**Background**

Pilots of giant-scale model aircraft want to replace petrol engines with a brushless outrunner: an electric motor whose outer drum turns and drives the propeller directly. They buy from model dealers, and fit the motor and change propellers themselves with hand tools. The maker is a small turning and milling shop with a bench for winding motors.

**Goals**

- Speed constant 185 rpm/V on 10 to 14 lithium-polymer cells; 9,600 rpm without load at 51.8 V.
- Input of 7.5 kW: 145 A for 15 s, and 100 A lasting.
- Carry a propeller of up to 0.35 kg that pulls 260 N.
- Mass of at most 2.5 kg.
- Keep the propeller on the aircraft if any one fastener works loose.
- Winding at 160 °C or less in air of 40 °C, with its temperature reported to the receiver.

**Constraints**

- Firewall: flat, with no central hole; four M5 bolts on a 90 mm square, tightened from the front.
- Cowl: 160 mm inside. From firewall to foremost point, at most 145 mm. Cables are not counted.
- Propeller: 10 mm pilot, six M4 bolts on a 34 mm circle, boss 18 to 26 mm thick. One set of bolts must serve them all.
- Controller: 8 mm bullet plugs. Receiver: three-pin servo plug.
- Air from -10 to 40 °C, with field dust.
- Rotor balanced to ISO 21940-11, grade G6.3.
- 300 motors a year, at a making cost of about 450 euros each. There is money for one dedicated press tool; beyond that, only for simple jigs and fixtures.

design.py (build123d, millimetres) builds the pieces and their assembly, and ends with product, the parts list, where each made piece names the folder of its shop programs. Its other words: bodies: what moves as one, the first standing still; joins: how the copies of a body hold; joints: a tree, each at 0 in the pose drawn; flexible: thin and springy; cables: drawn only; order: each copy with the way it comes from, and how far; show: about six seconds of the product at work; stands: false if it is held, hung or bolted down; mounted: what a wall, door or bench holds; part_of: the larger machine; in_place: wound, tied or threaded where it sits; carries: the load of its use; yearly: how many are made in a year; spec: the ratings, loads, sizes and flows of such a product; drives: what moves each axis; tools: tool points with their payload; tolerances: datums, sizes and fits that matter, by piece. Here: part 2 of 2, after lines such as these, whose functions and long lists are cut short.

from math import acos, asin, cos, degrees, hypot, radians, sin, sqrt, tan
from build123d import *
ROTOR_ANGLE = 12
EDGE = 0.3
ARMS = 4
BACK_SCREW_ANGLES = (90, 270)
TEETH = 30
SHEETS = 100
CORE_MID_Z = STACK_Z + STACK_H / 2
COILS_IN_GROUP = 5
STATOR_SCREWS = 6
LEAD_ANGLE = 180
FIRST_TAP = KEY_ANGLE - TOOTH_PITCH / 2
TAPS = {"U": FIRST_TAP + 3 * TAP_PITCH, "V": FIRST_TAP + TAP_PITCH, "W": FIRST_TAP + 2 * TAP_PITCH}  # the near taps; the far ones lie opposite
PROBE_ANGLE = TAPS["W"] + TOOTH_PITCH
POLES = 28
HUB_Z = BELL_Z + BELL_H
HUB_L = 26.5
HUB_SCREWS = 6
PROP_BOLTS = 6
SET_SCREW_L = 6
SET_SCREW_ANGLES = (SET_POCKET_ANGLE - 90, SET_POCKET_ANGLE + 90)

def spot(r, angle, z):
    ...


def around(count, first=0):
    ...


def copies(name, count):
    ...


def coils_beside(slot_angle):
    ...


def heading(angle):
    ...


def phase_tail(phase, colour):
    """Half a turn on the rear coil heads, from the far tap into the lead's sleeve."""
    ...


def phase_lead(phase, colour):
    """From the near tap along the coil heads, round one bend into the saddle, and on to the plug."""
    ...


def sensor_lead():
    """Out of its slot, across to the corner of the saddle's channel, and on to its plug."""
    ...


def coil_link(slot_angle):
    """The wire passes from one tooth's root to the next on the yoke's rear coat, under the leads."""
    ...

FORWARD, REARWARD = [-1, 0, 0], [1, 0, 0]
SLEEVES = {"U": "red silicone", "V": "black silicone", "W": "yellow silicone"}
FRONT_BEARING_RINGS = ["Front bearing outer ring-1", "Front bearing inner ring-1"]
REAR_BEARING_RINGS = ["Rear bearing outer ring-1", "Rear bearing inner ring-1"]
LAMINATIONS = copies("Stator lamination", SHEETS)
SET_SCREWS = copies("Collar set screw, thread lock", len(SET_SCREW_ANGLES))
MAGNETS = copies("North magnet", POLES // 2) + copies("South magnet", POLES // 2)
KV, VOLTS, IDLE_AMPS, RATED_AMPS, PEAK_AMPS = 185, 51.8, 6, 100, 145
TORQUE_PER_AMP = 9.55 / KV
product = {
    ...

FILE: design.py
    "joins": [
        *[[a, b, "glue"] for a, b in zip(LAMINATIONS, LAMINATIONS[1:])],  # bonding varnish
        [LAMINATIONS[SHEETS // 2], "Stator carrier-1", "glue"],  # retaining compound, along the whole stack
        *[["Stator insulation-1", sheet, "glue"] for sheet in (LAMINATIONS[0], LAMINATIONS[-1])],  # fused on
        *[[coil, "Stator insulation-1", "glue"] for coil in copies("Coil", TEETH)],  # impregnating resin, class H
        ["Temperature sensor-1", coils_beside(PROBE_ANGLE)[0], "glue"],
        *[[f"Plug sleeve-{k + 1}", f"Bullet plug-{k + 1}", "crimp"] for k in range(len(TAPS))],  # shrunk on with heat
        # The outer rings also take retaining compound, which holds when the carrier is hot
        [FRONT_BEARING_RINGS[0], "Stator carrier-1", "press"],
        [REAR_BEARING_RINGS[0], "Stator carrier-1", "press"],
        ["Shaft-1", "Bell-1", "press"],  # it holds the shaft while the nut is tightened; the drive passes through the hub screws
        ["Magnet ring-1", "Bell-1", "press"],  # shrunk on with retaining compound, which holds in frost
        *[[magnet, "Magnet ring-1", "glue"] for magnet in MAGNETS],  # heat-resistant epoxy
        ["Circlip-1", "Shaft-1", "snap"],  # spread with pliers
    ],
    "joints": [{"name": "rotor", "type": "hinge", "on": "stator", "moves": "rotor", "at": spot(0, 0, CORE_MID_Z), "axis": FORWARD}],
    "drives": [{"joint": "rotor", "by": [LAMINATIONS[SHEETS // 2], "Magnet ring-1"], "rated": round((RATED_AMPS - IDLE_AMPS) * TORQUE_PER_AMP, 1),
                "peak": round((PEAK_AMPS - IDLE_AMPS) * TORQUE_PER_AMP, 1), "speed": round(6 * KV * VOLTS), "brake": False}],
    # At full throttle this winding turns a propeller of 23 inches on 14 cells, or 26 on 10; one of 28 to 30 needs the current held to 145 A.
    "tools": [{"on": "Propeller hub-1", "at": spot(0, 0, HUB_Z + HUB_L), "payload_kg": 0.35}],  # the largest of these propellers
    "carries": [{"on": ["Propeller hub-1"], "newtons": 260, "way": FORWARD}],  # static thrust at 7.5 kW
    # Power: 37 to 58.8 V from 10 to 14 cells, 145 A for 15 s, through the aircraft's sensorless controller, which also brakes and stops the motor.
    #   Each phase: 8 mm bullet plug, sleeved lead of 9.4 mm2 to the near tap of the winding, sleeved tail of 4.7 mm2 on to the far tap.
    #   Winding: six groups of five teeth, each wound AaAaA, joined in a closed ring: a delta with two parallel paths, 4.5 milliohms between the plugs.
    # Signal: the temperature sensor on the winding, 5 V and 1 mA from the receiver's telemetry input, through its own lead and plug.
    # Leads and tails are laced to the coil heads and set in the resin; the lacing is left off, and the sensor's two cores are drawn as one
    "cables": [
        *[phase_lead(phase, colour) for phase, colour in SLEEVES.items()],
        *[phase_tail(phase, colour) for phase, colour in SLEEVES.items()],
        *[coil_link(a) for k, a in enumerate(around(TEETH, FIRST_TAP)) if k % COILS_IN_GROUP],
        sensor_lead(),
    ],
    "order": [
        {"group": "wound stator", "steps": [
            {"put": [LAMINATIONS[0]]},
            *[{"put": [sheet], "from": FORWARD, "travel": 5} for sheet in LAMINATIONS[1:]],
            {"put": ["Stator insulation-1"], "in_place": "poured"},  # the powder melts and cures on the hot stack
            *[{"put": [coil], "in_place": "wound"} for coil in copies("Coil", TEETH)],
            {"put": ["Temperature sensor-1"], "from": REARWARD, "travel": 10},  # then the leads are sleeved and laced, and all is impregnated
        ]},
        {"group": "rotor", "steps": [
            {"put": ["Bell-1"]},
            {"put": ["Magnet ring-1"], "from": REARWARD, "travel": 15},
            {"put": ["Propeller hub-1"], "from": FORWARD, "travel": 10},
            {"put": ["Shaft-1"], "from": REARWARD, "travel": 115},  # at any angle, until it stops on the step in the hub, which it centres
            {"put": copies("Hub screw, thread lock", HUB_SCREWS), "from": FORWARD, "travel": 50},
            {"put": copies("North magnet", POLES // 2), "from": REARWARD, "travel": 25},
            {"put": copies("South magnet", POLES // 2), "from": REARWARD, "travel": 25},
            {"put": ["Bearing spacer-1"], "from": REARWARD, "travel": 60},
            {"put": ["Wave washer-1"], "from": REARWARD, "travel": 60},
        ]},
        {"put": ["Stator carrier-1"]},
        {"put": FRONT_BEARING_RINGS, "from": FORWARD, "travel": 15},
        {"put": REAR_BEARING_RINGS, "from": REARWARD, "travel": 15},
        {"put": ["@wound stator"], "from": FORWARD, "travel": 50},
        {"put": ["Stator clamp ring-1"], "from": FORWARD, "travel": 15},
        {"put": copies("Stator screw, thread lock", STATOR_SCREWS), "from": FORWARD, "travel": 20},
        {"put": ["@rotor"], "from": FORWARD, "travel": 55},  # balanced first, and fed in by a screw against the magnets' pull
        {"put": ["Shim-1"], "from": REARWARD, "travel": 10},
        {"put": ["Circlip-1"], "from": REARWARD, "travel": 10},
        {"put": ["Shaft collar-1"], "from": REARWARD, "travel": 10},  # turned until its holes meet the shaft's pockets
        *[{"put": [screw], "path": [[(SET_SCREW_L + EDGE) * v for v in heading(ROTOR_ANGLE + a)], [10, 0, 0]]} for screw, a in zip(SET_SCREWS, SET_SCREW_ANGLES)],
        {"put": ["Back plate-1"], "from": REARWARD, "travel": 20},  # the gap in its rim passes over the leads
        {"put": copies("Back plate screw", len(BACK_SCREW_ANGLES)), "from": REARWARD, "travel": 15},
        {"put": ["Lead saddle-1"], "from": heading(LEAD_ANGLE), "travel": 10},  # slid in along the leads
        {"put": ["Lead clamp-1"], "from": REARWARD, "travel": 15},
        {"put": copies("Lead clamp screw, thread lock", 2), "from": REARWARD, "travel": 20},
        {"put": ["Cross mount-1"], "from": REARWARD, "travel": 10},
        {"put": copies("Mount screw, thread lock", ARMS), "from": REARWARD, "travel": 25},
        # Delivered loose; plate, bolts and nut are tightened, and the bolts locked, when the propeller is fitted
        {"put": ["Clamp plate-1"], "from": FORWARD, "travel": 20},
        {"put": copies("Propeller bolt, thread lock", PROP_BOLTS), "from": FORWARD, "travel": 45},
        {"put": ["Propeller nut-1"], "from": FORWARD, "travel": 15},
        {"put": copies("Plug sleeve", len(TAPS)), "from": [0, 0, 1], "travel": 15},
        {"put": copies("Bullet plug", len(TAPS)), "from": [0, -1, 0], "travel": 15},
        {"put": ["Sensor plug-1"], "from": [0, 0, 1], "travel": 15},
    ],
    "show": [
        {"move": {"rotor": 180}, "seconds": 1.5},
        {"move": {"rotor": 1620}, "seconds": 3.5, "steady": True},
        {"move": {"rotor": 1800}, "seconds": 1},
    ],
    "spec": {"grams": 2200, "volts": VOLTS, "watts": round(VOLTS * PEAK_AMPS, -2), "rpm": round(KV * VOLTS, -2)},
}
